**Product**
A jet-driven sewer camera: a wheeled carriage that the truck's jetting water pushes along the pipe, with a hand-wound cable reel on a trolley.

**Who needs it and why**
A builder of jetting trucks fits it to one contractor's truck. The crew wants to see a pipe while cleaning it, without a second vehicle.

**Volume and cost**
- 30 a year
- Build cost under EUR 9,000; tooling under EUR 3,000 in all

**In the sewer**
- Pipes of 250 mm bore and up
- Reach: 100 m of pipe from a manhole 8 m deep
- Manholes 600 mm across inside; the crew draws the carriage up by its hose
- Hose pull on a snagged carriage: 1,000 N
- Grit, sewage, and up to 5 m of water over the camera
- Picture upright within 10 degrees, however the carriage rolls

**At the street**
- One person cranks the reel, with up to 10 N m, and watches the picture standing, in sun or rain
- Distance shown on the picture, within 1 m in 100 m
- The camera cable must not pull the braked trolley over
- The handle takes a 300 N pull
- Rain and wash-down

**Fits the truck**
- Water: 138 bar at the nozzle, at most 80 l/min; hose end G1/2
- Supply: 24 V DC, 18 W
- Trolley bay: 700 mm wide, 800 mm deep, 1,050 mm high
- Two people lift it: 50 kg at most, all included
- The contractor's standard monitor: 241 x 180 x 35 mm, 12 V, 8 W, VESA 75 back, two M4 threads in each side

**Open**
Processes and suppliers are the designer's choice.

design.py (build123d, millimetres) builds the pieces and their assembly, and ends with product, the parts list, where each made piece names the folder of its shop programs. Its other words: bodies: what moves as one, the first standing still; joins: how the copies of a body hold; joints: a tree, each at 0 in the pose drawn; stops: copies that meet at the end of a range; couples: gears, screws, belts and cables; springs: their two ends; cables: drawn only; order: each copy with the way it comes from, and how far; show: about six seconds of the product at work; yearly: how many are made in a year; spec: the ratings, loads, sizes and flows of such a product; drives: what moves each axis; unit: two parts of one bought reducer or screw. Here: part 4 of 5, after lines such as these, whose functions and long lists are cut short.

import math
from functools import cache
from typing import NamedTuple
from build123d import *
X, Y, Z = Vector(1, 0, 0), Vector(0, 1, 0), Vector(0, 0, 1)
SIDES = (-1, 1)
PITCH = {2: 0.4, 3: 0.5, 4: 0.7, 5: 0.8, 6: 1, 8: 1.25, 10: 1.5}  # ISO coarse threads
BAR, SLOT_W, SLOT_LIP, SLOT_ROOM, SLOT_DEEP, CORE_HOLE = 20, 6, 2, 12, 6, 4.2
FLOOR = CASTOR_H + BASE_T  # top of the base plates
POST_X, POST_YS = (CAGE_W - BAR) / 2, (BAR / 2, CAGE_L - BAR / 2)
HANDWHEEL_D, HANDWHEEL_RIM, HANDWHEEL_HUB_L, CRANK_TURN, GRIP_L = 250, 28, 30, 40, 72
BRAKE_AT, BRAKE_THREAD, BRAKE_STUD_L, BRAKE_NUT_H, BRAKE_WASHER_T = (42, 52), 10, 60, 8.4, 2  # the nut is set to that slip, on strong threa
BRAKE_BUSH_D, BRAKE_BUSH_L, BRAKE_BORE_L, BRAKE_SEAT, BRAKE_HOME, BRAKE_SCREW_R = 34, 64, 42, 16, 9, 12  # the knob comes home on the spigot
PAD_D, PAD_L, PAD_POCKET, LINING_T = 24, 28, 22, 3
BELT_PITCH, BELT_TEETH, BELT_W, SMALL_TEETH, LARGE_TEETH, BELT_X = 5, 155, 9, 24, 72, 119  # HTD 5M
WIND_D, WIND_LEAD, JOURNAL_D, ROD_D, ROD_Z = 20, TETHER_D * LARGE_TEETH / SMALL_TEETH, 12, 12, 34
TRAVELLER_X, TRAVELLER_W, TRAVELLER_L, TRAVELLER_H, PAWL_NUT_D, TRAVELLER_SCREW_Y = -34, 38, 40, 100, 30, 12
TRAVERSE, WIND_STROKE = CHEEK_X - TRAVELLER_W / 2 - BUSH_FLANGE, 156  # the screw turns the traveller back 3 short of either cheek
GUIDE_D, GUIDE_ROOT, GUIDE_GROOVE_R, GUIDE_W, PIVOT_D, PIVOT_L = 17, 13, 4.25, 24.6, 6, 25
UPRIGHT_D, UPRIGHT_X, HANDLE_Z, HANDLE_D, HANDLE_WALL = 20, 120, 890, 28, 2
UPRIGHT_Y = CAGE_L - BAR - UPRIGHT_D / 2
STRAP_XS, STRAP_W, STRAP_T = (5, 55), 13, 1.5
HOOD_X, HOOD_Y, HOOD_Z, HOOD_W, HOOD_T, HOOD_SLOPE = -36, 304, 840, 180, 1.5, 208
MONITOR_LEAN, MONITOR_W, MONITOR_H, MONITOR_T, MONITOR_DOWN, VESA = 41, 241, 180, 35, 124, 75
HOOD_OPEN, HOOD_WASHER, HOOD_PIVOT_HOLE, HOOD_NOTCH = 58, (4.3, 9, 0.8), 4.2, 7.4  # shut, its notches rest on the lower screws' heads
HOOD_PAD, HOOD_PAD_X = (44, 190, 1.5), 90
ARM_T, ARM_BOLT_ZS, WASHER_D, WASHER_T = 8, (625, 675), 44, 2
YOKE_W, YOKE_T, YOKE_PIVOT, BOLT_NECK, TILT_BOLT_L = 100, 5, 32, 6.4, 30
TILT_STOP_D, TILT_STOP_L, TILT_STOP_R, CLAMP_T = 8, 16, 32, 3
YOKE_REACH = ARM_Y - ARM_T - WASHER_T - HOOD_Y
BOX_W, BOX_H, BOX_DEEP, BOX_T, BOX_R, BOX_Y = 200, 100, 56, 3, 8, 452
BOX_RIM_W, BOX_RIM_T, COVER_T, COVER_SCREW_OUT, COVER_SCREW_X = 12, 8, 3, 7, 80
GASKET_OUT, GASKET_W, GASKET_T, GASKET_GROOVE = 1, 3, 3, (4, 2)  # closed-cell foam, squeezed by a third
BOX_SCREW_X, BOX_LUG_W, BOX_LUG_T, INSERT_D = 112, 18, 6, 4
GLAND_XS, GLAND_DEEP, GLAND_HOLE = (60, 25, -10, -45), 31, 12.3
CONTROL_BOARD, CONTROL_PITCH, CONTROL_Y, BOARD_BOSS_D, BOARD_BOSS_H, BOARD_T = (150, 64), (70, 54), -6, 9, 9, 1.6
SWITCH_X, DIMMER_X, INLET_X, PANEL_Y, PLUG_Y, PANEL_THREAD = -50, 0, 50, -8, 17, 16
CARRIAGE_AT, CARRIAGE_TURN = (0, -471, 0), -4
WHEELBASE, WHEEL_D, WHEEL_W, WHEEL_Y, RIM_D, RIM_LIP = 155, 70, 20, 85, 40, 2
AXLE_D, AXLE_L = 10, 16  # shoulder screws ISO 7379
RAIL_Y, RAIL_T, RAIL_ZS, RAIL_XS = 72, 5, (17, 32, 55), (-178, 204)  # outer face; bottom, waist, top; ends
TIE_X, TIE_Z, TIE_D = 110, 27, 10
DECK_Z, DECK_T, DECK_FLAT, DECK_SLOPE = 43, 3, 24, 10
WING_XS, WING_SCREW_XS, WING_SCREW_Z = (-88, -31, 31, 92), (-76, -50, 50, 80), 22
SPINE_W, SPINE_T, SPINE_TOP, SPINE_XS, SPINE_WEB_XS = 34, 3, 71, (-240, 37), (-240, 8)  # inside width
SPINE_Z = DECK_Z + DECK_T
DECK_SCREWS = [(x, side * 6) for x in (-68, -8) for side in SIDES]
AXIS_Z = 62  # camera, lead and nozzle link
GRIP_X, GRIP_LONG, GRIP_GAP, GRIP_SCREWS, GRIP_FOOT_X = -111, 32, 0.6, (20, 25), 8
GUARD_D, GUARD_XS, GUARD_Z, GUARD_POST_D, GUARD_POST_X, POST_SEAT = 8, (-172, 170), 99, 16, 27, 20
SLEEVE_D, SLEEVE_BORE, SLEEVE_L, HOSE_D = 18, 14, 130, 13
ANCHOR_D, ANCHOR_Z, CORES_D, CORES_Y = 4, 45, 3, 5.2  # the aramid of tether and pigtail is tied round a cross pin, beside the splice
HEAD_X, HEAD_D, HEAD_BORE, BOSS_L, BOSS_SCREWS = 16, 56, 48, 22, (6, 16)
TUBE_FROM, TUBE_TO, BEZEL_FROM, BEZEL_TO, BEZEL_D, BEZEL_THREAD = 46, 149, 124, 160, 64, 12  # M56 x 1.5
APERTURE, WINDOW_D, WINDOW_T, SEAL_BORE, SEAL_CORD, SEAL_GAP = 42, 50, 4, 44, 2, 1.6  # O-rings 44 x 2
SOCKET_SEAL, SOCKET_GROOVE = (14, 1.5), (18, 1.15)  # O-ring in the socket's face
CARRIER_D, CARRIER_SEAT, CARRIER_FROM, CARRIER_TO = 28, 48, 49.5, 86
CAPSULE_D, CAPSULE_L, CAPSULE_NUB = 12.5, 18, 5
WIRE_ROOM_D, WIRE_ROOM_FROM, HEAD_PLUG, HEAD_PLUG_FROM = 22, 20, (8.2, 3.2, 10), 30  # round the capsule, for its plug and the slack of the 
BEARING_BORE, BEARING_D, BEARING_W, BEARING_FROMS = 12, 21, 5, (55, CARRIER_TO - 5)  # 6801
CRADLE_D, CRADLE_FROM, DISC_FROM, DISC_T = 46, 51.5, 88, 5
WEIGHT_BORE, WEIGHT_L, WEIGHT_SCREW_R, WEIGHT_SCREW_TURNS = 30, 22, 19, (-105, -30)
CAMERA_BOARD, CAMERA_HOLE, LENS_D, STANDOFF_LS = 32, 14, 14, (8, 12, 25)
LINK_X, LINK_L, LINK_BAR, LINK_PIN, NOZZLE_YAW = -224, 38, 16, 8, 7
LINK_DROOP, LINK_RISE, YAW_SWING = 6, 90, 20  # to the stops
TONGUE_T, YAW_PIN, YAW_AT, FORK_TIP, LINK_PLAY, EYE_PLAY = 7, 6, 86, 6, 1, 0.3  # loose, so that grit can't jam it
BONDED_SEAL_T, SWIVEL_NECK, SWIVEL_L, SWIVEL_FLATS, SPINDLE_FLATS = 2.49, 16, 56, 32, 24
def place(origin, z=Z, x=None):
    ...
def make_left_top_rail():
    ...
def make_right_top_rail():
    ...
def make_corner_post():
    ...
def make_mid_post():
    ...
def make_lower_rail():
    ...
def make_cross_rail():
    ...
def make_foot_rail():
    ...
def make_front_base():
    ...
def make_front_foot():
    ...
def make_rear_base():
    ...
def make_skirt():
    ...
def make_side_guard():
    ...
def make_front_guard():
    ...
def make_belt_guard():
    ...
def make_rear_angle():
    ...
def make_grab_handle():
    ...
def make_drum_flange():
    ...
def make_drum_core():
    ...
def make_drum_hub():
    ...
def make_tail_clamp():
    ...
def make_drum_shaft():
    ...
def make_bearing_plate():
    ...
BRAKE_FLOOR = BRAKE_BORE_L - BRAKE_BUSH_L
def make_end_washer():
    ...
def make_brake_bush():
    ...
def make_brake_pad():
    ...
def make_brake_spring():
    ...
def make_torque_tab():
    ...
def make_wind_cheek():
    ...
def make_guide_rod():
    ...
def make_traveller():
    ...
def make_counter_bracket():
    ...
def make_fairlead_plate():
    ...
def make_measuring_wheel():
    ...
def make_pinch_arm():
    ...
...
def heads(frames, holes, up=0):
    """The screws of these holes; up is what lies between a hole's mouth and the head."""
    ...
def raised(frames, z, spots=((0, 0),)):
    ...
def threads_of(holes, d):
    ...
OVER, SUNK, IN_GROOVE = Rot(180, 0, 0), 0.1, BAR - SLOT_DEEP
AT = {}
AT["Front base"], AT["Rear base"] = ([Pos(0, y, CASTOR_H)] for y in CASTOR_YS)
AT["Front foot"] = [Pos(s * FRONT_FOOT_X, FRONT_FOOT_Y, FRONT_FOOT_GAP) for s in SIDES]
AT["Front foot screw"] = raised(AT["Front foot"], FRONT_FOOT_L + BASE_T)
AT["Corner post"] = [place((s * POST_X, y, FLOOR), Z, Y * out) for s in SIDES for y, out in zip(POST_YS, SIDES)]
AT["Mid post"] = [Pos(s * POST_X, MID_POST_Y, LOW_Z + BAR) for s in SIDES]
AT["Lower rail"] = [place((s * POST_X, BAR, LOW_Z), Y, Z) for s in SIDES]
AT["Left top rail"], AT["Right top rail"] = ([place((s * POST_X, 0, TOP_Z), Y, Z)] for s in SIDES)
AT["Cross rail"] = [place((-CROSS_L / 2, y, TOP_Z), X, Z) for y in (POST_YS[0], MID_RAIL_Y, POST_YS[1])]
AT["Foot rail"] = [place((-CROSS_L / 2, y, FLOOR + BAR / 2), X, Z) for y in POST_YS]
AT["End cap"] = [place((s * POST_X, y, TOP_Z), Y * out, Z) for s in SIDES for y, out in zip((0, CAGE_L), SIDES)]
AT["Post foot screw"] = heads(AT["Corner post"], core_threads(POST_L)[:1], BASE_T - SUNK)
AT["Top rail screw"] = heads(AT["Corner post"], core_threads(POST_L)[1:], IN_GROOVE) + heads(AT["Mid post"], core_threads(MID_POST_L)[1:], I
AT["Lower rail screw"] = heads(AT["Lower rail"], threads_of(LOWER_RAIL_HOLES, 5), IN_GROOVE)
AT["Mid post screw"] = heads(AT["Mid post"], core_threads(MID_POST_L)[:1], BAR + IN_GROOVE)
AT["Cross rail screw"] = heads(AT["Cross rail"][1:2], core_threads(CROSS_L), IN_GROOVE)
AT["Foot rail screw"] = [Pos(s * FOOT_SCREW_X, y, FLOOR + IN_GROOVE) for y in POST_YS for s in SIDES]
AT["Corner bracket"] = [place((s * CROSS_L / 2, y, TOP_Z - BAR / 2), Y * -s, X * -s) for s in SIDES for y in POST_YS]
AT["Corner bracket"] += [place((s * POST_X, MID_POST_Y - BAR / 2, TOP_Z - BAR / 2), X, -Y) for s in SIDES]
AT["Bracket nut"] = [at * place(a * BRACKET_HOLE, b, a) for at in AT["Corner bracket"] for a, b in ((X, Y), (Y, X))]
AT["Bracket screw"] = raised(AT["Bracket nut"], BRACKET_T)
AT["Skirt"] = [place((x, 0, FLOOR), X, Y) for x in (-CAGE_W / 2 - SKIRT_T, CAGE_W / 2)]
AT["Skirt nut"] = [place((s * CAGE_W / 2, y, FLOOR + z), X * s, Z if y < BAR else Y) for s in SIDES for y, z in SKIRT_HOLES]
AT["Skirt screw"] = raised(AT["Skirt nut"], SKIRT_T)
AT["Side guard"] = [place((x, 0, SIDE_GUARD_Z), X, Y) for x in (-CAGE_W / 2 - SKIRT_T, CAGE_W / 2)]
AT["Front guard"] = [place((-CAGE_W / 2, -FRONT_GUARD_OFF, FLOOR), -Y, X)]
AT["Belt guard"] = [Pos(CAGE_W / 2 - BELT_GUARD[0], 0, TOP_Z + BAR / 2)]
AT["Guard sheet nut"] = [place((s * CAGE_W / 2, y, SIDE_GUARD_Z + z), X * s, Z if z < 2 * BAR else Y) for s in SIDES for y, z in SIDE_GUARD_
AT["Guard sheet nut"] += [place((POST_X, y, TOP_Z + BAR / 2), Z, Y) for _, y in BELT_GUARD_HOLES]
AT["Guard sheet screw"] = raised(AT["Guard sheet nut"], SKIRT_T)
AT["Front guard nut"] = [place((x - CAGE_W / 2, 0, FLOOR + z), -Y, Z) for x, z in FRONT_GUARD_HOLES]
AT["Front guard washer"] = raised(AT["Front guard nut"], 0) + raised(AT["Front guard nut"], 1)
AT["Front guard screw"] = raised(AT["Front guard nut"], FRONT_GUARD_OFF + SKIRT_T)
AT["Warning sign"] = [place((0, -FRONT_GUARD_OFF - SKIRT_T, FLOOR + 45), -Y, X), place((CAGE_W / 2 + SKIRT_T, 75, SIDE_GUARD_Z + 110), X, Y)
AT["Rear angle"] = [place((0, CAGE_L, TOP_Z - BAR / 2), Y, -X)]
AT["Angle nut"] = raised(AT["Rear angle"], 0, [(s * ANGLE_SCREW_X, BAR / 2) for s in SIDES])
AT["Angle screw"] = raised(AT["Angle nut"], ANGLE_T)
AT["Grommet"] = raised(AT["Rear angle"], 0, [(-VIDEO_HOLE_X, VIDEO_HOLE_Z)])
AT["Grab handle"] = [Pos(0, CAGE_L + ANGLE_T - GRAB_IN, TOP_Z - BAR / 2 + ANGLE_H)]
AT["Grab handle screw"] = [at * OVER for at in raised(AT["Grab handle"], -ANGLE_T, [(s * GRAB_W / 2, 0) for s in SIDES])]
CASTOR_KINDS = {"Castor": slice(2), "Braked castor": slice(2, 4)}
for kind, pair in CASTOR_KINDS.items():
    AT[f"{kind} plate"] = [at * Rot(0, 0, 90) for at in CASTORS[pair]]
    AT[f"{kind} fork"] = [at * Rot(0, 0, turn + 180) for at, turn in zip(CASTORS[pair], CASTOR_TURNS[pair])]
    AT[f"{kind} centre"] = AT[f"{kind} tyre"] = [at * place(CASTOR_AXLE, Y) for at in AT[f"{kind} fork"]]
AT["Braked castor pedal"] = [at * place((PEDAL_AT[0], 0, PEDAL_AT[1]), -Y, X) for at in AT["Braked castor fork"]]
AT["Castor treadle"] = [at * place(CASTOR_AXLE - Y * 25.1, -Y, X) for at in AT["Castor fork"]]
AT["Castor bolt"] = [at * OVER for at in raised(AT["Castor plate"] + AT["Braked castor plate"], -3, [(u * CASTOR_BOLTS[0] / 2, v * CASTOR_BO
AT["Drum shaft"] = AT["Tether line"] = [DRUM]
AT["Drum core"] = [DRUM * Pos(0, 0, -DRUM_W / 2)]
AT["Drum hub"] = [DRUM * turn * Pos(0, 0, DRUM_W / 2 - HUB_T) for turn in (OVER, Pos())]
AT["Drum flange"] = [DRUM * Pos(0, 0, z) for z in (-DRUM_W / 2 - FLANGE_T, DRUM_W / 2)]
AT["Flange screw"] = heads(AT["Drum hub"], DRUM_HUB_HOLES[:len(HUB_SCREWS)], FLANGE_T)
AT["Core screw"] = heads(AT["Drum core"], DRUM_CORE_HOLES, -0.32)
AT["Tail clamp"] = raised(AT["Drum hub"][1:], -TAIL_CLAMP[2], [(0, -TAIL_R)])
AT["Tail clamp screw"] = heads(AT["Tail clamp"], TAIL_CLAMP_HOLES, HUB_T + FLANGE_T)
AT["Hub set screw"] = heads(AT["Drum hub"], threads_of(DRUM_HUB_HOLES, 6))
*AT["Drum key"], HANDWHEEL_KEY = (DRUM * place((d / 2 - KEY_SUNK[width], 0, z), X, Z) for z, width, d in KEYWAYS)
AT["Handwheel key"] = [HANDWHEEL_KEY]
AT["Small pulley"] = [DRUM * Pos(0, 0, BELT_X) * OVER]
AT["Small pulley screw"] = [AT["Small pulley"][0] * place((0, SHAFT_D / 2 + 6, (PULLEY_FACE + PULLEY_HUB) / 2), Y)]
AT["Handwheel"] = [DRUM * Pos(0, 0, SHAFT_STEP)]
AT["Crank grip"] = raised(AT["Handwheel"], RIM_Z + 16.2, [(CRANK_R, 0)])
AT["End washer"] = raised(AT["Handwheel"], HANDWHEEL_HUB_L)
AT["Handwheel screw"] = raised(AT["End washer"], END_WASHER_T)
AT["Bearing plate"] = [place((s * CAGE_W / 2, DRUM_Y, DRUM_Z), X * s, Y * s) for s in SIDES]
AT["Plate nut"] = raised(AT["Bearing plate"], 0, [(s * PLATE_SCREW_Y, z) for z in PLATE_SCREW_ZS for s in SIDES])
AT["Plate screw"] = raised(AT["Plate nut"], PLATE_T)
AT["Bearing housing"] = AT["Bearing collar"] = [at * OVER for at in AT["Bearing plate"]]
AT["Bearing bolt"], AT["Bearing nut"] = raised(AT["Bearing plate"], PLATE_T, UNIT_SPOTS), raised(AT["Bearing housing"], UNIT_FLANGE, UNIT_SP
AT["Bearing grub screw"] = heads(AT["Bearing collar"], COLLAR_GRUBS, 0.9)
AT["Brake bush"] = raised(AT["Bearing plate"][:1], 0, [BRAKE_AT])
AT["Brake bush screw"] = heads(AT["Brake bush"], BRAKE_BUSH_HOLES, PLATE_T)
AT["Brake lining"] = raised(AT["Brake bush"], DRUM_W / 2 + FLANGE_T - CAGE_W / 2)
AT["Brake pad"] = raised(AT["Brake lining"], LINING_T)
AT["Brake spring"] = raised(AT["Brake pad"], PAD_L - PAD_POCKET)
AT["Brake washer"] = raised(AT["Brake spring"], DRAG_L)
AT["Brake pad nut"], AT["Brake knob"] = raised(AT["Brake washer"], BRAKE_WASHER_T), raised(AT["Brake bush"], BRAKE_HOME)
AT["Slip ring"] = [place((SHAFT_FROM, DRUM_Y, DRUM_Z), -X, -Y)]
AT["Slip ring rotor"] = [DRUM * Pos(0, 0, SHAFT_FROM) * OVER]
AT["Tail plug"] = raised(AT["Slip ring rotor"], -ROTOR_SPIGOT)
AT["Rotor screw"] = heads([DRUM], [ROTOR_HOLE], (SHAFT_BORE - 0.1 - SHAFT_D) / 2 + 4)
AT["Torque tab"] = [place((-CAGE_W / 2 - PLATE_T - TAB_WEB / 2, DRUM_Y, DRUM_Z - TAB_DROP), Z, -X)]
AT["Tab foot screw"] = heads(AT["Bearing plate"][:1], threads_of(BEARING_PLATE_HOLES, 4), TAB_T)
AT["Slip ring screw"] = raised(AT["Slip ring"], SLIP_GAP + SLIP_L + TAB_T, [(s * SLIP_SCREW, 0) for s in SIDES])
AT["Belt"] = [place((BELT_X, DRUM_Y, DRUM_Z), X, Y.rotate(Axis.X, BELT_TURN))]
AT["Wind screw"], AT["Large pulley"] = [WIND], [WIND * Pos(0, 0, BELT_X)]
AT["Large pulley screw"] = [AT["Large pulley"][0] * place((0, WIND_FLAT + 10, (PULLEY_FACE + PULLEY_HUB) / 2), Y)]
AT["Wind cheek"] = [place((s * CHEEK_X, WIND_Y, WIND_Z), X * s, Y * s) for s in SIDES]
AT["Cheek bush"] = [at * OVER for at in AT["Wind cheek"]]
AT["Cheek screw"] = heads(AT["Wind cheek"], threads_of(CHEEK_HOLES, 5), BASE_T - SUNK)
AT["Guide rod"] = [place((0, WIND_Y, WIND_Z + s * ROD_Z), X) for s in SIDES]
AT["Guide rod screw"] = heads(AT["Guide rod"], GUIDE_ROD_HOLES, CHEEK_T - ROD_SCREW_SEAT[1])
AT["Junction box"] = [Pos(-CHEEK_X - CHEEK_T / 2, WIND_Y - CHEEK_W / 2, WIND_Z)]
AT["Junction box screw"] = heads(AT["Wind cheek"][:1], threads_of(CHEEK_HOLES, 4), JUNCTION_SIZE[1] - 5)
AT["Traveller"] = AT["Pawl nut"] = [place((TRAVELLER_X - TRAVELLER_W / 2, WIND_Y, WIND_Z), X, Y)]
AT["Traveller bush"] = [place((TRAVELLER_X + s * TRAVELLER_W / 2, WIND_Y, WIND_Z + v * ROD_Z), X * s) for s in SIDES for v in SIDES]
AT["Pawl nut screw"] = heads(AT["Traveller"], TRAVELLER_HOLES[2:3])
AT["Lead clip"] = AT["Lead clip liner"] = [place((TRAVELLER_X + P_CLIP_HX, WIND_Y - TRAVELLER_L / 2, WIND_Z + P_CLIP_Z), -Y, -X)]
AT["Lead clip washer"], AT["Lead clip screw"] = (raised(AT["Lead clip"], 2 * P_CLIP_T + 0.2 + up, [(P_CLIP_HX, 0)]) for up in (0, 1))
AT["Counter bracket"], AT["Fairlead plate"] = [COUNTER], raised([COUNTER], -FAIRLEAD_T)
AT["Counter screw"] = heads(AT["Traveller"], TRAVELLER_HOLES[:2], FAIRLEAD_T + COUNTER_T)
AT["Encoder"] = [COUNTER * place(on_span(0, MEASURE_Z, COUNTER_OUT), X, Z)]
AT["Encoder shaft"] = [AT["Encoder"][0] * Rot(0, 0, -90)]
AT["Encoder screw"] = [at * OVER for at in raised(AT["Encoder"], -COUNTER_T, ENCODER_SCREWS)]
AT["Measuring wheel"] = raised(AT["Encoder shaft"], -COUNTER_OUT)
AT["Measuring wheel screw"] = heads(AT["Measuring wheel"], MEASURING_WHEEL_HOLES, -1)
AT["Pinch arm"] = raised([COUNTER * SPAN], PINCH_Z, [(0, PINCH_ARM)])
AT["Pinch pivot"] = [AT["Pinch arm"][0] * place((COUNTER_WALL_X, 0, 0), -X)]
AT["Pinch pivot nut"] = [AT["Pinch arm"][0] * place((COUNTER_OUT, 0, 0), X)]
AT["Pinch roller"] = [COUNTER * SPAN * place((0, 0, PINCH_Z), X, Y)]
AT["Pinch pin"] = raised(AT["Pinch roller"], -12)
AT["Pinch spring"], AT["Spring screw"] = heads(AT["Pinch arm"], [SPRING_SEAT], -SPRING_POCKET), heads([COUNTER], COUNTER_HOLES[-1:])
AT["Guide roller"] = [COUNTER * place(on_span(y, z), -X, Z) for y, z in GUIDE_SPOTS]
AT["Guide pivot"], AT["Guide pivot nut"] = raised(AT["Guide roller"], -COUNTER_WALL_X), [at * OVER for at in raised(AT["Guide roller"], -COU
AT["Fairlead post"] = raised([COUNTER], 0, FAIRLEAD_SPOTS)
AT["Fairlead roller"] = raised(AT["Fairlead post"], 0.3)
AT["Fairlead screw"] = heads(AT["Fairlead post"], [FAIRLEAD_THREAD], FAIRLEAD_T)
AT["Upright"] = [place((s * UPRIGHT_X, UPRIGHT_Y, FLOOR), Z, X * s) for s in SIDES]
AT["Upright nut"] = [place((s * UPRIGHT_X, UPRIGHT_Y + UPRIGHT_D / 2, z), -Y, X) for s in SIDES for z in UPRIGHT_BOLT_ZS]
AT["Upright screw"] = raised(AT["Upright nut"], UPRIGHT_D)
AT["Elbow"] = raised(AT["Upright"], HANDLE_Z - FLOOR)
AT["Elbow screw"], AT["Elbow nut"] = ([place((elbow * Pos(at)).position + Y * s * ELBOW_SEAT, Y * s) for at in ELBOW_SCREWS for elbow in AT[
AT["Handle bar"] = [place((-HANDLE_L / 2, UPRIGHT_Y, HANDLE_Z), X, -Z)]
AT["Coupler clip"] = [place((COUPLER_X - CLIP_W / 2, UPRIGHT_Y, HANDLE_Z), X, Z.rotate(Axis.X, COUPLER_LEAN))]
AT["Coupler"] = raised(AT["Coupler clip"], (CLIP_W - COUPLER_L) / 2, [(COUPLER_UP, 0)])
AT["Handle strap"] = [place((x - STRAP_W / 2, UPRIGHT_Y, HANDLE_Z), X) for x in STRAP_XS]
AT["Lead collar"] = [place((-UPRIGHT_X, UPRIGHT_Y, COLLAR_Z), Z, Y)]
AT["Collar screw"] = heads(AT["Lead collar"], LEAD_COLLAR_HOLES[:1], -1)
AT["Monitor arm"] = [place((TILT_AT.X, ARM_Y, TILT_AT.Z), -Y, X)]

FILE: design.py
AT["Monitor arm washer"] = [place((UPRIGHT_X, UPRIGHT_Y + UPRIGHT_D / 2, z), Y) for z in ARM_BOLT_ZS]
AT["Monitor arm screw"] = raised(AT["Monitor arm washer"], 1)
AT["Friction washer"] = [*raised(AT["Monitor arm"], ARM_T), AT["Monitor arm"][0] * OVER]
AT["Clamp plate"] = raised([AT["Friction washer"][1] * Rot(0, 0, 90 - MONITOR_LEAN)], WASHER_T)
AT["Tilt washer"] = raised(AT["Clamp plate"], CLAMP_T)
AT["Tilt knob"] = raised(AT["Tilt washer"], 1.6)
AT["Monitor"] = AT["Screen"] = [place(MONITOR_AT, SCREEN_WAY, Y)]
AT["Monitor yoke"] = [AT["Monitor"][0] * OVER]
AT["Yoke screw"] = heads(AT["Monitor"], MONITOR_BACK_HOLES, YOKE_T)
AT["Tilt bolt"] = [AT["Monitor yoke"][0] * place((YOKE_REACH - YOKE_T, 0, YOKE_PIVOT), -X, Y)]
AT["Tilt stop"] = heads(AT["Monitor yoke"], YOKE_HOLES)
AT["Tilt stop nut"] = [at * OVER for at in raised(AT["Tilt stop"], -YOKE_T)]
AT["Hood"] = [Pos(HOOD_X, HOOD_Y, HOOD_Z - HOOD_T)]
AT["Hood washer"] = [at for up in (0, HOOD_WASHER[2] + HOOD_T) for at in heads(AT["Monitor"], MONITOR_SIDE_HOLES[:2], up)]
AT["Hood screw"], AT["Hood rest screw"] = raised(AT["Hood washer"][2:], HOOD_WASHER[2]), heads(AT["Monitor"], MONITOR_SIDE_HOLES[2:])
AT["Hood pad"] = raised(AT["Hood"], HOOD_T, [(HOOD_PAD_X, 0)])

# Control box
BOX = place((0, BOX_Y, FLOOR + BAR + BOX_H / 2), Y, -X)
AT["Control box"], AT["Box cover"] = [BOX], raised([BOX], BOX_DEEP)
AT["Box nut"] = [Pos(s * BOX_SCREW_X, POST_YS[1], FLOOR + BAR) for s in SIDES]
AT["Box washer"], AT["Box screw"] = raised(AT["Box nut"], BOX_LUG_T), raised(AT["Box nut"], BOX_LUG_T + 1)
AT["Board insert"], AT["Board screw"] = raised([BOX], BOARD_BOSS_H, CONTROL_SCREWS), raised([BOX], BOARD_BOSS_H + BOARD_T, CONTROL_SCREWS)
AT["Control board"] = raised([BOX], BOARD_BOSS_H, [(0, CONTROL_Y)])
AT["Gland"] = [BOX * place((x, BOX_H / 2, GLAND_DEEP), Y, X) for x in GLAND_XS]
AT["Gland nut"] = [at * OVER for at in raised(AT["Gland"], -BOX_T)]
AT["Box gasket"] = raised([BOX], BOX_DEEP - GASKET_GROOVE[1])
AT["Cover insert"], AT["Cover screw"] = (raised(AT["Box cover"], up, COVER_SCREWS) for up in (0, COVER_T))
AT["Main switch"], AT["Supply socket"], AT["Dimmer nut"] = (raised(AT["Box cover"], COVER_T, [(x, PANEL_Y)]) for x in (SWITCH_X, INLET_X, DIMMER_X))
AT["Switch button"] = AT["Main switch"]
AT["Switch nut"], AT["Supply socket nut"] = ([at * OVER for at in raised(AT[name], -COVER_T)] for name in ("Main switch", "Supply socket"))
AT["Dimmer"] = AT["Dimmer shaft"] = AT["Dimmer knob"] = raised(AT["Dimmer nut"], -COVER_T)

# Carriage
CARRIAGE = Pos(CARRIAGE_AT) * Rot(0, 0, CARRIAGE_TURN)
AT["Deck"], AT["Spine"] = raised([CARRIAGE], DECK_Z), raised([CARRIAGE], SPINE_Z)
AT["Deck screw"] = raised(AT["Spine"], SPINE_T, DECK_SCREWS)
AT["Deck nut"], AT["Grip foot screw"] = ([at * OVER for at in raised(AT["Deck"], 0, spots)] for spots in (DECK_SCREWS, GRIP_FEET))
AT["Side rail"] = [CARRIAGE * place((0, y, 0), -Y, X) for y in (RAIL_T - RAIL_Y, RAIL_Y)]
AT["Wing screw"] = [CARRIAGE * place((x, s * (RAIL_Y + DECK_T), WING_SCREW_Z), Y * s) for s in SIDES for x in WING_SCREW_XS]
AT["Cross tie"] = [CARRIAGE * place((s * TIE_X, 0, TIE_Z), Y) for s in SIDES]
AT["Cross tie screw"] = heads(AT["Cross tie"], CROSS_TIE_HOLES, RAIL_T)
AT["Axle"] = [CARRIAGE * place((x, s * RAIL_Y, WHEEL_D / 2), Y * s, X) for s in SIDES for x in AXLE_XS]
AT["Axle nut"] = [at * OVER for at in raised(AT["Axle"], -RAIL_T)]
AT["Wheel hub"] = AT["Tyre"] = raised(AT["Axle"], WHEEL_Y - RAIL_Y)
AT["Grip base"] = AT["Grip cap"] = [CARRIAGE * Pos(GRIP_X, 0, AXIS_Z)]
AT["Grip screw"] = raised(AT["Grip cap"], GRIP_TOP - GRIP_SUNK, GRIP_SPOTS)
AT["Guard post"] = raised([CARRIAGE], AXIS_Z + POST_SEAT, [(GRIP_X, 0), (GUARD_POST_X, 0)])
AT["Guard post screw"] = raised(AT["Guard post"], POST_FOOT)
AT["Guard rod"] = [CARRIAGE * place((0, 0, GUARD_Z), X)]
AT["Guard rod screw"] = heads(AT["Guard post"], GUARD_POST_HOLES[1:])
AT["Pigtail"], AT["Lead sleeve"] = [CARRIAGE], [CARRIAGE * place(SLEEVE_AT, LEAD_WAY)]
AT["Potting"], AT["Anchor pin"] = AT["Lead sleeve"], [AT["Lead sleeve"][0] * place(ANCHOR_HOLE.at, ANCHOR_HOLE.along)]
HOSE_TIES = [((-139, -318, 243), (0.45, 0.9, 0.1)), ((-106, -266, 246), (0.5, 0.85, 0))]  # they bind the hose on the tether
AT["Hose tie"] = [place(at, direction, Z.cross(Vector(direction))) * Rot(90, 0, 0) for at, direction in HOSE_TIES]

# Camera head
HEAD = CARRIAGE * place((HEAD_X, 0, AXIS_Z), X, Y)
for name in ("Rear cap", "Camera tube", "Bezel", "Carrier", "Cradle", "Capsule", "Capsule rotor", "Camera socket"):
    AT[name] = [HEAD]
AT["Lock ring"], AT["Socket seal"] = raised([HEAD], -SOCKET_L), raised([HEAD], -SOCKET_GROOVE[1] / 2)
AT["Head plug"] = raised([HEAD], HEAD_PLUG_FROM, [(0, CAPSULE_D / 2)])
AT["Cap seal"], AT["Window seal"] = raised([HEAD], (GROOVE_FROM + GROOVE_TO) / 2), raised([HEAD], TUBE_TO + SEAL_GAP / 2)
AT["Window"] = AT["Lens baffle"] = raised([HEAD], WINDOW_FROM)
AT["Head screw"] = heads([HEAD], threads_of(REAR_CAP_HOLES, 4), SPINE_T)
AT["Test port washer"], AT["Test port screw"] = (heads([HEAD], threads_of(REAR_CAP_HOLES, 5)[1:], up) for up in (0, 1))
AT["Tube screw"] = heads([HEAD], CAMERA_TUBE_HOLES, -SUNK)
AT["Carrier screw"] = heads([HEAD], REAR_CAP_HOLES[-1:], CARRIER_D / 2 + 8 - SPIGOT_D / 2)
AT["Outer ring"] = AT["Inner ring"] = [HEAD * Pos(0, 0, z) for z in BEARING_FROMS]
AT["Circlip"] = raised([HEAD], BEARING_FROMS[0] - 1)
AT["Weight"], AT["Weight screw"] = raised([HEAD], DISC_FROM - WEIGHT_L), raised([HEAD], DISC_TO, WEIGHT_SPOTS)
level = DISC_TO
for standoff, board, length in zip(("Short standoff", "Middle standoff", "Long standoff"), ("Regulator board", "Camera", "Lamp ring"), STANDOFF_LS):
    AT[standoff], AT[board] = raised([HEAD], level, STANDOFF_SPOTS), raised([HEAD], level + length)
    level += length + BOARD_T
AT["Lamp board"], AT["Lamp board screw"] = raised(AT["Lamp ring"], SINK_TOP), heads(AT["Lamp ring"], LAMP_RING_HOLES)

# Nozzle and its link
LINK = CARRIAGE * Pos(LINK_X, 0, AXIS_Z) * Rot(0, -LINK_DROOP, 0) * Rot(90, 0, 0)
AT["Knuckle"] = [LINK]
AT["Link spacer"] = [LINK * turn * Pos(0, 0, (LINK_BAR + LINK_PLAY) / 2) for turn in (Pos(), OVER)]
AT["Link pin"] = raised([LINK], -SPINE_HALF)
AT["Link washer"], AT["Link nut"] = (raised([LINK * OVER], SPINE_HALF + up) for up in (0, 1.6))
AT["Yaw pin"] = [LINK * place((-LINK_L, -LINK_BAR / 2, 0), Y)]
AT["Nozzle"] = [LINK * Pos(-LINK_L, 0, 0) * Rot(0, NOZZLE_YAW, 0) * place((-YAW_AT, 0, 0), X, -Z)]
AT["Jet"] = [AT["Nozzle"][0] * seat for seat in JET_SEATS]
AT["Bonded seal"] = AT["Seal lip"] = [AT["Nozzle"][0] * OVER]
AT["Swivel spindle"] = AT["Swivel sleeve"] = raised(AT["Bonded seal"], BONDED_SEAL_T)

if __name__ == "__main__":
    assembly = Compound(children=[
        *[at * make_front_base() for at in AT["Front base"]],  # Front base
        *[at * make_rear_base() for at in AT["Rear base"]],  # Rear base
        *[at * make_corner_post() for at in AT["Corner post"]],  # Corner post
        *[at * make_mid_post() for at in AT["Mid post"]],  # Mid post
        *[at * make_lower_rail() for at in AT["Lower rail"]],  # Lower rail
        *[at * make_left_top_rail() for at in AT["Left top rail"]],  # Left top rail
        *[at * make_right_top_rail() for at in AT["Right top rail"]],  # Right top rail
        *[at * make_cross_rail() for at in AT["Cross rail"]],  # Cross rail
        *[at * make_foot_rail() for at in AT["Foot rail"]],  # Foot rail
        *[at * make_skirt() for at in AT["Skirt"]],  # Skirt
        *[at * make_front_foot() for at in AT["Front foot"]],  # Front foot
        *[at * make_side_guard() for at in AT["Side guard"]],  # Side guard
        *[at * make_front_guard() for at in AT["Front guard"]],  # Front guard
        *[at * make_belt_guard() for at in AT["Belt guard"]],  # Belt guard
        *[at * make_rear_angle() for at in AT["Rear angle"]],  # Rear angle
        *[at * make_grab_handle() for at in AT["Grab handle"]],  # Grab handle
        *[at * make_drum_shaft() for at in AT["Drum shaft"]],  # Drum shaft
        *[at * make_drum_core() for at in AT["Drum core"]],  # Drum core
        *[at * make_drum_hub() for at in AT["Drum hub"]],  # Drum hub
        *[at * make_drum_flange() for at in AT["Drum flange"]],  # Drum flange
        *[at * make_tail_clamp() for at in AT["Tail clamp"]],  # Tail clamp
        *[at * make_bearing_plate() for at in AT["Bearing plate"]],  # Bearing plate

        *[at * make_end_washer() for at in AT["End washer"]],  # End washer
        *[at * make_brake_bush() for at in AT["Brake bush"]],  # Brake bush
        *[at * make_brake_pad() for at in AT["Brake pad"]],  # Brake pad
        *[at * make_brake_spring() for at in AT["Brake spring"]],  # Brake spring
        *[at * make_torque_tab() for at in AT["Torque tab"]],  # Torque tab
        *[at * make_wind_cheek() for at in AT["Wind cheek"]],  # Wind cheek
        *[at * make_guide_rod() for at in AT["Guide rod"]],  # Guide rod
        *[at * make_traveller() for at in AT["Traveller"]],  # Traveller
        *[at * make_counter_bracket() for at in AT["Counter bracket"]],  # Counter bracket
        *[at * make_measuring_wheel() for at in AT["Measuring wheel"]],  # Measuring wheel
        *[at * make_pinch_arm() for at in AT["Pinch arm"]],  # Pinch arm
        *[at * make_pinch_roller() for at in AT["Pinch roller"]],  # Pinch roller
        *[at * make_pinch_spring() for at in AT["Pinch spring"]],  # Pinch spring
        *[at * make_guide_roller() for at in AT["Guide roller"]],  # Guide roller
        *[at * make_fairlead_plate() for at in AT["Fairlead plate"]],  # Fairlead plate
        *[at * make_fairlead_post() for at in AT["Fairlead post"]],  # Fairlead post
        *[at * make_fairlead_roller() for at in AT["Fairlead roller"]],  # Fairlead roller
        *[at * make_upright() for at in AT["Upright"]],  # Upright
        *[at * make_elbow() for at in AT["Elbow"]],  # Elbow
        *[at * make_handle_bar() for at in AT["Handle bar"]],  # Handle bar
        *[at * make_coupler_clip() for at in AT["Coupler clip"]],  # Coupler clip
        *[at * make_lead_collar() for at in AT["Lead collar"]],  # Lead collar
        *[at * make_monitor_arm() for at in AT["Monitor arm"]],  # Monitor arm
        *[at * make_friction_washer() for at in AT["Friction washer"]],  # Friction washer
        *[at * make_clamp_plate() for at in AT["Clamp plate"]],  # Clamp plate
        *[at * make_monitor_yoke() for at in AT["Monitor yoke"]],  # Monitor yoke
        *[at * make_hood() for at in AT["Hood"]],  # Hood
        *[at * make_hood_pad() for at in AT["Hood pad"]],  # Hood pad
        *[at * make_control_box() for at in AT["Control box"]],  # Control box
        *[at * make_box_cover() for at in AT["Box cover"]],  # Box cover
        *[at * make_box_gasket() for at in AT["Box gasket"]],  # Box gasket
        *[at * make_control_board() for at in AT["Control board"]],  # Control board
        *[at * make_deck() for at in AT["Deck"]],  # Deck
        *[at * make_spine() for at in AT["Spine"]],  # Spine
        *[at * make_side_rail() for at in AT["Side rail"]],  # Side rail
        *[at * make_cross_tie() for at in AT["Cross tie"]],  # Cross tie
        *[at * make_wheel_hub() for at in AT["Wheel hub"]],  # Wheel hub
        *[at * make_tyre() for at in AT["Tyre"]],  # Tyre
        *[at * make_grip_base() for at in AT["Grip base"]],  # Grip base
        *[at * make_grip_cap() for at in AT["Grip cap"]],  # Grip cap
        *[at * make_guard_post() for at in AT["Guard post"]],  # Guard post
        *[at * make_guard_rod() for at in AT["Guard rod"]],  # Guard rod
        *[at * make_lead_sleeve() for at in AT["Lead sleeve"]],  # Lead sleeve
        *[at * make_rear_cap() for at in AT["Rear cap"]],  # Rear cap
        *[at * make_camera_tube() for at in AT["Camera tube"]],  # Camera tube
        *[at * make_bezel() for at in AT["Bezel"]],  # Bezel
        *[at * make_lens_baffle() for at in AT["Lens baffle"]],  # Lens baffle
        *[at * make_carrier() for at in AT["Carrier"]],  # Carrier
        *[at * make_cradle() for at in AT["Cradle"]],  # Cradle
        *[at * make_weight() for at in AT["Weight"]],  # Weight
        *[at * make_regulator_board() for at in AT["Regulator board"]],  # Regulator board
        *[at * make_lamp_board() for at in AT["Lamp board"]],  # Lamp board
        *[at * make_lamp_ring() for at in AT["Lamp ring"]],  # Lamp ring
        *[at * make_knuckle() for at in AT["Knuckle"]],  # Knuckle
        *[at * make_link_spacer() for at in AT["Link spacer"]],  # Link spacer
        *[at * make_nozzle() for at in AT["Nozzle"]],  # Nozzle
        *[at * make_end_cap() for at in AT["End cap"]],  # End cap
        *[at * make_corner_bracket() for at in AT["Corner bracket"]],  # Corner bracket
        *[at * make_grommet() for at in AT["Grommet"]],  # Grommet
        *[at * make_warning_sign() for at in AT["Warning sign"]],  # Warning sign
        *[at * make_castor_plate() for at in AT["Castor plate"]],  # Castor plate
        *[at * make_castor_fork() for at in AT["Castor fork"]],  # Castor fork
        *[at * make_castor_centre() for at in AT["Castor centre"]],  # Castor centre
        *[at * make_castor_tyre() for at in AT["Castor tyre"]],  # Castor tyre
        *[at * make_castor_treadle() for at in AT["Castor treadle"]],  # Castor treadle
        *[at * make_tether_line() for at in AT["Tether line"]],  # Tether line
        *[at * make_handwheel() for at in AT["Handwheel"]],  # Handwheel
        *[at * make_crank_grip() for at in AT["Crank grip"]],  # Crank grip
        *[at * make_bearing_housing() for at in AT["Bearing housing"]],  # Bearing housing
        *[at * make_bearing_collar() for at in AT["Bearing collar"]],  # Bearing collar
        *[at * make_slip_ring() for at in AT["Slip ring"]],  # Slip ring
        *[at * make_slip_ring_rotor() for at in AT["Slip ring rotor"]],  # Slip ring rotor
        *[at * make_tail_plug() for at in AT["Tail plug"]],  # Tail plug
        *[at * make_belt() for at in AT["Belt"]],  # Belt
        *[at * make_wind_screw() for at in AT["Wind screw"]],  # Wind screw
        *[at * make_junction_box() for at in AT["Junction box"]],  # Junction box
        *[at * make_encoder() for at in AT["Encoder"]],  # Encoder
        *[at * make_encoder_shaft() for at in AT["Encoder shaft"]],  # Encoder shaft
        *[at * make_coupler() for at in AT["Coupler"]],  # Coupler
        *[at * make_monitor() for at in AT["Monitor"]],  # Monitor
        *[at * make_screen() for at in AT["Screen"]],  # Screen
        *[at * make_gland() for at in AT["Gland"]],  # Gland
        *[at * make_supply_socket() for at in AT["Supply socket"]],  # Supply socket
        *[at * make_dimmer() for at in AT["Dimmer"]],  # Dimmer
        *[at * make_dimmer_shaft() for at in AT["Dimmer shaft"]],  # Dimmer shaft
        *[at * make_dimmer_knob() for at in AT["Dimmer knob"]],  # Dimmer knob
        *[at * make_pigtail() for at in AT["Pigtail"]],  # Pigtail
        *[at * make_camera_socket() for at in AT["Camera socket"]],  # Camera socket
        *[at * make_lock_ring() for at in AT["Lock ring"]],  # Lock ring
        *[at * make_potting() for at in AT["Potting"]],  # Potting
        *[at * make_cable_tie() for at in AT["Hose tie"]],  # Hose tie
        *[at * make_ring(HANDLE_D, HANDLE_D + 2 * STRAP_T, STRAP_W) for at in AT["Handle strap"]],  # Handle strap
        *[at * make_capsule() for at in AT["Capsule"]],  # Capsule
        *[at * make_capsule_rotor() for at in AT["Capsule rotor"]],  # Capsule rotor
        *[at * make_head_plug() for at in AT["Head plug"]],  # Head plug
        *[at * make_window() for at in AT["Window"]],  # Window
        *[at * make_circlip() for at in AT["Circlip"]],  # Circlip
        *[at * make_camera() for at in AT["Camera"]],  # Camera
        *[at * make_jet() for at in AT["Jet"]],  # Jet
        *[at * make_swivel_spindle() for at in AT["Swivel spindle"]],  # Swivel spindle
        *[at * make_swivel_sleeve() for at in AT["Swivel sleeve"]],  # Swivel sleeve
        *[at * make_p_clip_band() for at in AT["Lead clip"]],  # Lead clip
        *[at * make_p_clip_liner() for at in AT["Lead clip liner"]],  # Lead clip liner
        *[at * make_castor_plate() for at in AT["Braked castor plate"]],  # Braked castor plate
        *[at * make_castor_fork(braked=True) for at in AT["Braked castor fork"]],  # Braked castor fork
        *[at * make_castor_centre() for at in AT["Braked castor centre"]],  # Braked castor centre
        *[at * make_castor_tyre() for at in AT["Braked castor tyre"]],  # Braked castor tyre
        *[at * make_castor_pedal() for at in AT["Braked castor pedal"]],  # Braked castor pedal
        *[at * make_main_switch() for at in AT["Main switch"]],  # Main switch
        *[at * make_switch_button() for at in AT["Switch button"]],  # Switch button
        *[at * make_nut(PANEL_THREAD, 3, 18) for at in AT["Switch nut"]],  # Switch nut
        *[at * make_key(6) for at in AT["Drum key"]],  # Drum key
        *[at * make_key(5) for at in AT["Handwheel key"]],  # Handwheel key
        *[at * make_pulley(SMALL_TEETH) for at in AT["Small pulley"]],  # Small pulley
        *[at * make_pulley(LARGE_TEETH) for at in AT["Large pulley"]],  # Large pulley
        *[at * make_star_knob(BRAKE_THREAD, BRAKE_STUD_L) for at in AT["Brake knob"]],  # Brake knob
        *[at * make_star_knob(6) for at in AT["Tilt knob"]],  # Tilt knob
        *[at * make_nut(BRAKE_THREAD, BRAKE_NUT_H) for at in AT["Brake pad nut"]],  # Brake pad nut
        *[at * make_ring(10.5, 20, BRAKE_WASHER_T) for at in AT["Brake washer"]],  # Brake washer
        *[at * make_pin(PAD_D, LINING_T) for at in AT["Brake lining"]],  # Brake lining
        *[at * make_bush(9) for at in AT["Cheek bush"]],  # Cheek bush
        *[at * make_bush(15) for at in AT["Traveller bush"]],  # Traveller bush
        *[at * make_ring(WIND_D + 0.4, PAWL_NUT_D, TRAVELLER_W) for at in AT["Pawl nut"]],  # Pawl nut
        *[at * make_o_ring(SEAL_BORE, SEAL_CORD) for at in AT["Cap seal"]],  # Cap seal
        *[at * make_o_ring(SEAL_BORE, SEAL_CORD) for at in AT["Window seal"]],  # Window seal
        *[at * make_o_ring(*SOCKET_SEAL) for at in AT["Socket seal"]],  # Socket seal
        *[at * make_ring(BEARING_BORE, 14.9, BEARING_W) for at in AT["Inner ring"]],  # Inner ring
        *[at * make_ring(15.3, BEARING_D, BEARING_W) for at in AT["Outer ring"]],  # Outer ring
        *[at * make_board_standoff(STANDOFF_LS[0]) for at in AT["Short standoff"]],  # Short standoff
        *[at * make_board_standoff(STANDOFF_LS[1]) for at in AT["Middle standoff"]],  # Middle standoff
        *[at * make_board_standoff(STANDOFF_LS[2]) for at in AT["Long standoff"]],  # Long standoff
        *[at * make_ring(24.07, 28.58, BONDED_SEAL_T) for at in AT["Bonded seal"]],  # Bonded seal
        *[at * make_ring(5.3, 10, 1) for at in AT["Box washer"]],  # Box washer
        *[at * make_ring(5.3, 10, 1) for at in AT["Front guard washer"]],  # Front guard washer
        *[at * make_ring(5.3, 10, 1) for at in AT["Lead clip washer"]],  # Lead clip washer
        *[at * make_ring(5.3, 10, 1) for at in AT["Monitor arm washer"]],  # Monitor arm washer
        *[at * make_ring(5.3, 10, 1) for at in AT["Test port washer"]],  # Test port washer
        *[at * make_ring(6.4, 12, 1.6) for at in AT["Link washer"]],  # Link washer
        *[at * make_ring(*HOOD_WASHER) for at in AT["Hood washer"]],  # Hood washer
        *[at * make_insert(4) for at in AT["Board insert"]],  # Board insert
        *[at * make_carriage_bolt() for at in AT["Tilt bolt"]],  # Tilt bolt
        *[at * make_ring(6.4, 12, 1.6) for at in AT["Tilt washer"]],  # Tilt washer
        *[at * make_seal_lip() for at in AT["Seal lip"]],  # Seal lip
        *[at * make_insert(6) for at in AT["Cover insert"]],  # Cover insert
        *[at * make_pin(6, 24) for at in AT["Pinch pin"]],  # Pinch pin
        *[at * make_pin(YAW_PIN, LINK_BAR) for at in AT["Yaw pin"]],  # Yaw pin
        *[at * make_pin(ANCHOR_D, SLEEVE_D) for at in AT["Anchor pin"]],  # Anchor pin
        *[at * make_shoulder_screw(AXLE_D, AXLE_L) for at in AT["Axle"]],  # Axle
        *[at * make_shoulder_screw(PIVOT_D, PIVOT_L) for at in AT["Pinch pivot"]],  # Pinch pivot
        *[at * make_shoulder_screw(PIVOT_D, PIVOT_L) for at in AT["Guide pivot"]],  # Guide pivot
        *[at * make_shoulder_screw(TILT_STOP_D, TILT_STOP_L) for at in AT["Tilt stop"]],  # Tilt stop
        *[at * make_shoulder_screw(LINK_PIN, 40) for at in AT["Link pin"]],  # Link pin
        *[at * make_nut(10, 8.4) for at in AT["Bearing nut"]],  # Bearing nut
        *[at * make_nut(5, 4.7) for at in AT["Pinch pivot nut"]],  # Pinch pivot nut
        *[at * make_nut(12, 2.8) for at in AT["Gland nut"]],  # Gland nut
        *[at * make_nut(7, 2) for at in AT["Dimmer nut"]],  # Dimmer nut
        *[at * make_nut(PANEL_THREAD, 3, 19) for at in AT["Supply socket nut"]],  # Supply socket nut
        *[at * make_nut(5, 4.7) for at in AT["Guide pivot nut"]],  # Guide pivot nut
        *[at * make_nut(6, 5.2) for at in AT["Tilt stop nut"]],  # Tilt stop nut
        *[at * make_nut(8, 6.8) for at in AT["Axle nut"]],  # Axle nut
        *[at * make_lock_nut(4, 3.2, 5) for at in AT["Deck nut"]],  # Deck nut
        *[at * make_lock_nut(6, 5.2, 7) for at in AT["Link nut"]],  # Link nut
        *[at * make_lock_nut(4, 3.2, 5) for at in AT["Elbow nut"]],  # Elbow nut
        *[at * make_slot_nut() for at in AT["Bracket nut"]],  # Bracket nut
        *[at * make_slot_nut() for at in AT["Skirt nut"]],  # Skirt nut
        *[at * make_slot_nut() for at in AT["Angle nut"]],  # Angle nut
        *[at * make_slot_nut() for at in AT["Plate nut"]],  # Plate nut
        *[at * make_slot_nut() for at in AT["Upright nut"]],  # Upright nut
        *[at * make_slot_nut() for at in AT["Box nut"]],  # Box nut
        *[at * make_slot_nut() for at in AT["Guard sheet nut"]],  # Guard sheet nut
        *[at * make_slot_nut() for at in AT["Front guard nut"]],  # Front guard nut
        *[at * make_screw(*SCREWS["Post foot screw"]) for at in AT["Post foot screw"]],  # Post foot screw
        *[at * make_screw(*SCREWS["Top rail screw"]) for at in AT["Top rail screw"]],  # Top rail screw
        *[at * make_screw(*SCREWS["Lower rail screw"]) for at in AT["Lower rail screw"]],  # Lower rail screw
        *[at * make_screw(*SCREWS["Mid post screw"]) for at in AT["Mid post screw"]],  # Mid post screw
        *[at * make_screw(*SCREWS["Cross rail screw"]) for at in AT["Cross rail screw"]],  # Cross rail screw
        *[at * make_screw(*SCREWS["Foot rail screw"]) for at in AT["Foot rail screw"]],  # Foot rail screw
        *[at * make_screw(*SCREWS["Bracket screw"]) for at in AT["Bracket screw"]],  # Bracket screw
        *[at * make_screw(*SCREWS["Skirt screw"]) for at in AT["Skirt screw"]],  # Skirt screw
        *[at * make_screw(*SCREWS["Front foot screw"]) for at in AT["Front foot screw"]],  # Front foot screw
        *[at * make_screw(*SCREWS["Guard sheet screw"]) for at in AT["Guard sheet screw"]],  # Guard sheet screw
        *[at * make_screw(*SCREWS["Front guard screw"]) for at in AT["Front guard screw"]],  # Front guard screw
        *[at * make_screw(*SCREWS["Angle screw"]) for at in AT["Angle screw"]],  # Angle screw
        *[at * make_screw(*SCREWS["Grab handle screw"]) for at in AT["Grab handle screw"]],  # Grab handle screw
        *[at * make_screw(*SCREWS["Castor bolt"]) for at in AT["Castor bolt"]],  # Castor bolt
        *[at * make_screw(*SCREWS["Flange screw"]) for at in AT["Flange screw"]],  # Flange screw
        *[at * make_screw(*SCREWS["Core screw"]) for at in AT["Core screw"]],  # Core screw
        *[at * make_screw(*SCREWS["Hub set screw"]) for at in AT["Hub set screw"]],  # Hub set screw
        *[at * make_screw(*SCREWS["Small pulley screw"]) for at in AT["Small pulley screw"]],  # Small pulley screw
        *[at * make_screw(*SCREWS["Tail clamp screw"]) for at in AT["Tail clamp screw"]],  # Tail clamp screw
        *[at * make_screw(*SCREWS["Rotor screw"]) for at in AT["Rotor screw"]],  # Rotor screw
        *[at * make_screw(*SCREWS["Brake bush screw"]) for at in AT["Brake bush screw"]],  # Brake bush screw
        *[at * make_screw(*SCREWS["Lead clip screw"]) for at in AT["Lead clip screw"]],  # Lead clip screw
        *[at * make_screw(*SCREWS["Guard post screw"]) for at in AT["Guard post screw"]],  # Guard post screw
        *[at * make_screw(*SCREWS["Handwheel screw"]) for at in AT["Handwheel screw"]],  # Handwheel screw
        *[at * make_screw(*SCREWS["Plate screw"]) for at in AT["Plate screw"]],  # Plate screw
        *[at * make_screw(*SCREWS["Bearing bolt"]) for at in AT["Bearing bolt"]],  # Bearing bolt
        *[at * make_screw(*SCREWS["Tab foot screw"]) for at in AT["Tab foot screw"]],  # Tab foot screw
        *[at * make_screw(*SCREWS["Slip ring screw"]) for at in AT["Slip ring screw"]],  # Slip ring screw
        *[at * make_screw(*SCREWS["Bearing grub screw"]) for at in AT["Bearing grub screw"]],  # Bearing grub screw
        *[at * make_screw(*SCREWS["Large pulley screw"]) for at in AT["Large pulley screw"]],  # Large pulley screw
        *[at * make_screw(*SCREWS["Cheek screw"]) for at in AT["Cheek screw"]],  # Cheek screw
        *[at * make_screw(*SCREWS["Guide rod screw"]) for at in AT["Guide rod screw"]],  # Guide rod screw
        *[at * make_screw(*SCREWS["Junction box screw"]) for at in AT["Junction box screw"]],  # Junction box screw
        *[at * make_screw(*SCREWS["Pawl nut screw"]) for at in AT["Pawl nut screw"]],  # Pawl nut screw
        *[at * make_screw(*SCREWS["Counter screw"]) for at in AT["Counter screw"]],  # Counter screw
        *[at * make_screw(*SCREWS["Encoder screw"]) for at in AT["Encoder screw"]],  # Encoder screw
        *[at * make_screw(*SCREWS["Spring screw"]) for at in AT["Spring screw"]],  # Spring screw
        *[at * make_screw(*SCREWS["Measuring wheel screw"]) for at in AT["Measuring wheel screw"]],  # Measuring wheel screw
        *[at * make_screw(*SCREWS["Fairlead screw"]) for at in AT["Fairlead screw"]],  # Fairlead screw
        *[at * make_screw(*SCREWS["Upright screw"]) for at in AT["Upright screw"]],  # Upright screw
        *[at * make_screw(*SCREWS["Elbow screw"]) for at in AT["Elbow screw"]],  # Elbow screw
        *[at * make_screw(*SCREWS["Collar screw"]) for at in AT["Collar screw"]],  # Collar screw
        *[at * make_screw(*SCREWS["Monitor arm screw"]) for at in AT["Monitor arm screw"]],  # Monitor arm screw
        *[at * make_screw(*SCREWS["Yoke screw"]) for at in AT["Yoke screw"]],  # Yoke screw
        *[at * make_screw(*SCREWS["Hood screw"]) for at in AT["Hood screw"]],  # Hood screw
        *[at * make_screw(*SCREWS["Hood rest screw"]) for at in AT["Hood rest screw"]],  # Hood rest screw
        *[at * make_screw(*SCREWS["Box screw"]) for at in AT["Box screw"]],  # Box screw
        *[at * make_screw(*SCREWS["Board screw"]) for at in AT["Board screw"]],  # Board screw
        *[at * make_screw(*SCREWS["Cover screw"]) for at in AT["Cover screw"]],  # Cover screw
        *[at * make_screw(*SCREWS["Deck screw"]) for at in AT["Deck screw"]],  # Deck screw
        *[at * make_screw(*SCREWS["Grip foot screw"]) for at in AT["Grip foot screw"]],  # Grip foot screw
        *[at * make_screw(*SCREWS["Wing screw"]) for at in AT["Wing screw"]],  # Wing screw
        *[at * make_screw(*SCREWS["Cross tie screw"]) for at in AT["Cross tie screw"]],  # Cross tie screw
        *[at * make_screw(*SCREWS["Grip screw"]) for at in AT["Grip screw"]],  # Grip screw
        *[at * make_screw(*SCREWS["Guard rod screw"]) for at in AT["Guard rod screw"]],  # Guard rod screw
        *[at * make_screw(*SCREWS["Head screw"]) for at in AT["Head screw"]],  # Head screw
        *[at * make_screw(*SCREWS["Test port screw"]) for at in AT["Test port screw"]],  # Test port screw
        *[at * make_screw(*SCREWS["Tube screw"]) for at in AT["Tube screw"]],  # Tube screw
        *[at * make_screw(*SCREWS["Carrier screw"]) for at in AT["Carrier screw"]],  # Carrier screw
        *[at * make_screw(*SCREWS["Weight screw"]) for at in AT["Weight screw"]],  # Weight screw
        *[at * make_screw(*SCREWS["Lamp board screw"]) for at in AT["Lamp board screw"]],  # Lamp board screw
    ])


# ---------------------------------------------------------------- product
def copies(*names):
    return [f"{name}-{k + 1}" for name in names for k in range(len(AT[name]))]


def xyz(vector):
    return [round(v, 3) for v in Vector(vector)]


def spot(frame, *at):
    return xyz((frame * Pos(*at)).position)


def way(frame, direction=Z):
    return xyz((frame * Pos(direction)).position - frame.position)


def thread(male, d, start, end, pitch=0):
    start, end = (Z * at if isinstance(at, (int, float)) else at for at in (start, end))
    return {"male": male, "d": d, "pitch": pitch or PITCH[d], "from": xyz(start), "to": xyz(end)}


def bought(name, material, finish, grams, *threads, **more):
    return {"bought": name, "material": material, "finish": finish, "grams": grams, **({"threads": list(threads)} if threads else {}), **more}


def hole_threads(holes):
    return [thread(False, hole.d, hole.at, Vector(hole.at) + hole.along * hole.depth) for hole in holes]

def shoulder_screw(d, length, grams):
    size, reach = SHOULDER_SCREWS[d][:2]
    return bought(f"shoulder screw {d} x {length}, M{size}, ISO 7379, A2", "stainless steel 304", "stainless steel", grams, thread(True, size, 0, -reach))


PROFILE, PLATE, SHEET = "aluminium 6063-T6", "aluminium 6061-T6", "aluminium 5052-H32"
STAINLESS, FREE_STAINLESS, MARINE_STAINLESS, ACETAL = "stainless steel 304", "stainless steel 303", "stainless steel 316", "acetal (POM)"
MADE = {
    (PROFILE, "aluminium"): ["Corner post", "Mid post", "Lower rail", "Left top rail", "Right top rail", "Cross rail", "Foot rail"],
    (PROFILE, "#8fa6dc paint"): ["Handle bar"],
    (PLATE, "aluminium"): ["Front base", "Rear base", "Bearing plate", "Drum core", "Drum hub", "Wind cheek", "Traveller", "Measuring wheel", "Pinch arm",
                           "Fairlead post", "Upright", "Monitor arm", "Carrier", "Cradle", "Fairlead plate", "Tail clamp", "Front foot"],
    (PLATE, "black anodised aluminium"): ["Lens baffle", "Lamp ring"],
    (SHEET, "aluminium"): ["Skirt", "Monitor yoke", "Box cover", "Side guard", "Front guard", "Belt guard"],
    (SHEET, "#2b2d31 paint"): ["Hood"],
    (STAINLESS, "stainless steel"): ["Rear angle", "Grab handle", "Drum flange", "Torque tab", "Counter bracket", "Pinch spring", "Brake spring", "Clamp plate",
                                     "Deck", "Spine", "Side rail", "Grip base", "Grip cap", "Knuckle"],
    (FREE_STAINLESS, "stainless steel"): ["Drum shaft", "End washer", "Guide rod", "Cross tie", "Guard post", "Guard rod"],
    (MARINE_STAINLESS, "stainless steel"): ["Rear cap", "Camera tube", "Lead sleeve", "Nozzle"],
    ("brass C360", "brass"): ["Brake bush", "Brake pad", "Weight"],
    (ACETAL, "black plastic"): ["Pinch roller", "Guide roller", "Fairlead roller", "Lead collar", "Wheel hub", "Bezel", "Link spacer"],
    ("PA12", "black plastic"): ["Elbow", "Coupler clip"],
    ("PA12", "black paint"): ["Control box"],
    ("rubber NBR", "black rubber"): ["Tyre"],
    ("rubber EPDM", "black rubber"): ["Hood pad"],
    ("foam", "black rubber"): ["Box gasket"],
    ("cork", "cork"): ["Friction washer"],
    ("FR4", "green"): ["Control board", "Regulator board", "Lamp board"],
}
PIECES = {name: {"folder": name.lower().replace(" ", "_"), "material": material, "finish": finish} for (material, finish), names in MADE.items() for name in names}
PIECES["Camera tube"]["threads"] = [thread(True, HEAD_D, THREAD_FROM, TUBE_TO, 1.5)]
PIECES["Bezel"]["threads"] = [thread(False, HEAD_D, THREAD_FROM, TUBE_TO - RELIEF_W, 1.5)]
PIECES["Brake bush"]["threads"] = [thread(False, BRAKE_THREAD, BRAKE_HOME, BRAKE_FLOOR)]

PIECES |= {name: {"bought": f"{kind} M{d}x{length}", "finish": "stainless steel"} for name, (kind, d, length) in SCREWS.items()}
PIECES |= {name: {"bought": standard, **({"finish": "stainless steel"} if standard.startswith("ISO") else {})} for name, standard in {
    "Bearing nut": "ISO4032 M10", "Pinch pivot nut": "ISO4032 M5", "Axle nut": "ISO4032 M8", "Link nut": "ISO7040 M6", "Anchor pin": f"ISO2338 {ANCHOR_D}x{SLEEVE_D}",
    "Box washer": "ISO7089 M5", "Link washer": "ISO7089 M6", "Test port washer": "NYLON M5", "Hood washer": "NYLON M4", "Brake pad nut": f"ISO4032 M{BRAKE_THREAD}", "Brake washer": f"ISO7089 M{BRAKE_THREAD}", "Elbow nut": "ISO10511 M4",
    "Pinch pin": "ISO2338 6x24", "Yaw pin": f"ISO2338 {YAW_PIN}x{LINK_BAR}", "Tilt washer": "ISO7089 M6", "Cover insert": "INSERT M3x6", "Board insert": "INSERT M3x4",
    "Inner ring": "BEARING 6801", "Outer ring": "BEARING 6801", "Cap seal": f"ORING {SEAL_BORE}x{SEAL_CORD}", "Window seal": f"ORING {SEAL_BORE}x{SEAL_CORD}",
    "Guide pivot nut": "ISO4032 M5", "Tilt stop nut": "ISO4032 M6", "Deck nut": "ISO10511 M4", "Lead clip washer": "ISO7089 M5", "Front guard washer": "ISO7089 M5", "Monitor arm washer": "ISO7089 M5",
    "Socket seal": "ORING {}x{}".format(*SOCKET_SEAL), "Gland": "GLAND M12"}.items()}
SLOT_NUTS = ["Bracket nut", "Skirt nut", "Angle nut", "Plate nut", "Upright nut", "Box nut", "Guard sheet nut", "Front guard nut"]
PIECES |= {name: bought("drop-in T-nut M5, 11 x 5.9, for slot 6", "mild steel", "zinc steel", 1, thread(False, 5, -1, -5.3)) for name in SLOT_NUTS}
PIECES |= {name: bought(f"male-female hexagon standoff M2 x {length} + 4.5, 4 across flats, brass", "brass", "brass", length / 10,
                        thread(True, 2, 0, -4.5), thread(False, 2, length, length - 5))
           for name, length in zip(("Short standoff", "Middle standoff", "Long standoff"), STANDOFF_LS)}
CASTOR, BRAKED_CASTOR = (f"swivel castor{more}, 125 x 37, rubber on a steel centre, plate 100 x 85, 100 kg" for more in (" with side brake", " with brake"))
P_CLIP = "P-clip 5 mm, band 12 wide, rubber-lined steel, M5"
BEARING_UNIT = "two-bolt flange ball bearing unit, bore 20, bolts 90 apart"
HANDWHEEL = f"two-spoke handwheel {HANDWHEEL_D} with revolving grip, bore 16 with keyway"
SLIP_RING = "end-mounted slip ring 40 x 42, 6 ways, 2 A, IP65, with an M8 socket in its rotor"
WIND_SET = f"self-reversing lead screw 20 x 24, stroke {WIND_STROKE}, with pawl nut"
ENCODER = "rotary encoder 50 mm, 200 pulses, 5 V, IP65, shaft 10"
MONITOR = "9.7 inch video monitor and recorder 12 V 8 W, VESA 75"
DIMMER = "sealed rotary potentiometer 16 mm, 10k linear, shaft 20, M7, IP67, with panel seal"
MAIN_SWITCH = "panel push button 16 mm, latching, flush, 3 A"  # IP65
INLET = "circular connector M12 A, male, 4 pins, panel, front mount, 250 V, 4 A, IP67"
PIGTAIL = "underwater plug, 6 ways, on a moulded 16 mm pigtail with aramid core, with lock ring"
CAPSULE = "capsule slip ring 12.5 mm, 6 ways, 2 A, low torque (1 N mm)"
SWIVEL = "high-pressure hose swivel G1/2, 250 bar, stainless"
BONDED_SEAL = "bonded seal G 1/2, 21.54 x 28.58 x 2.49, nitrile, 400 bar"
PULLEY_SET_Z = (PULLEY_FACE + PULLEY_HUB) / 2
PIECES |= {
    "End cap": bought("end cap for profile 20 x 20", "PA6", "black plastic", 1.3),
    "Corner bracket": bought("corner bracket 20 x 20 for profile 20, die-cast", "aluminium A380", "aluminium", 6),
    "Grommet": bought("rubber grommet for a 10 mm hole, 3 mm panel", "rubber", "black rubber", 0.8, flexible=True),
    "Warning sign": bought("self-adhesive warning sign, crushing of hands, ISO 7010 W024, triangle 50", "PC", "#f2c300 plastic", 0.4),
    **{f"{kind} {part}": bought(name, material, finish, grams) for kind, name in zip(CASTOR_KINDS, (CASTOR, BRAKED_CASTOR))
       for part, material, finish, grams in (("plate", "zinc steel", "zinc steel", 304), ("fork", "zinc steel", "zinc steel", 430),
                                             ("centre", "zinc steel", "zinc steel", 220), ("tyre", "rubber", "#4a4c48 rubber", 246))},
    "Braked castor pedal": bought(BRAKED_CASTOR, "zinc steel", "black paint", 70),
    "Castor treadle": bought(CASTOR, "zinc steel", "zinc steel", 50),
    "Lead clip": bought(P_CLIP, "zinc steel", "zinc steel", 4.2), "Lead clip liner": bought(P_CLIP, "rubber", "black rubber", 0.6, flexible=True),
    "Tether line": bought("video line 8 mm, 75 ohm coax and 3 cores with aramid, 122 m", "TPU cable", "#3f9a3c plastic", 12000, flexible=True),
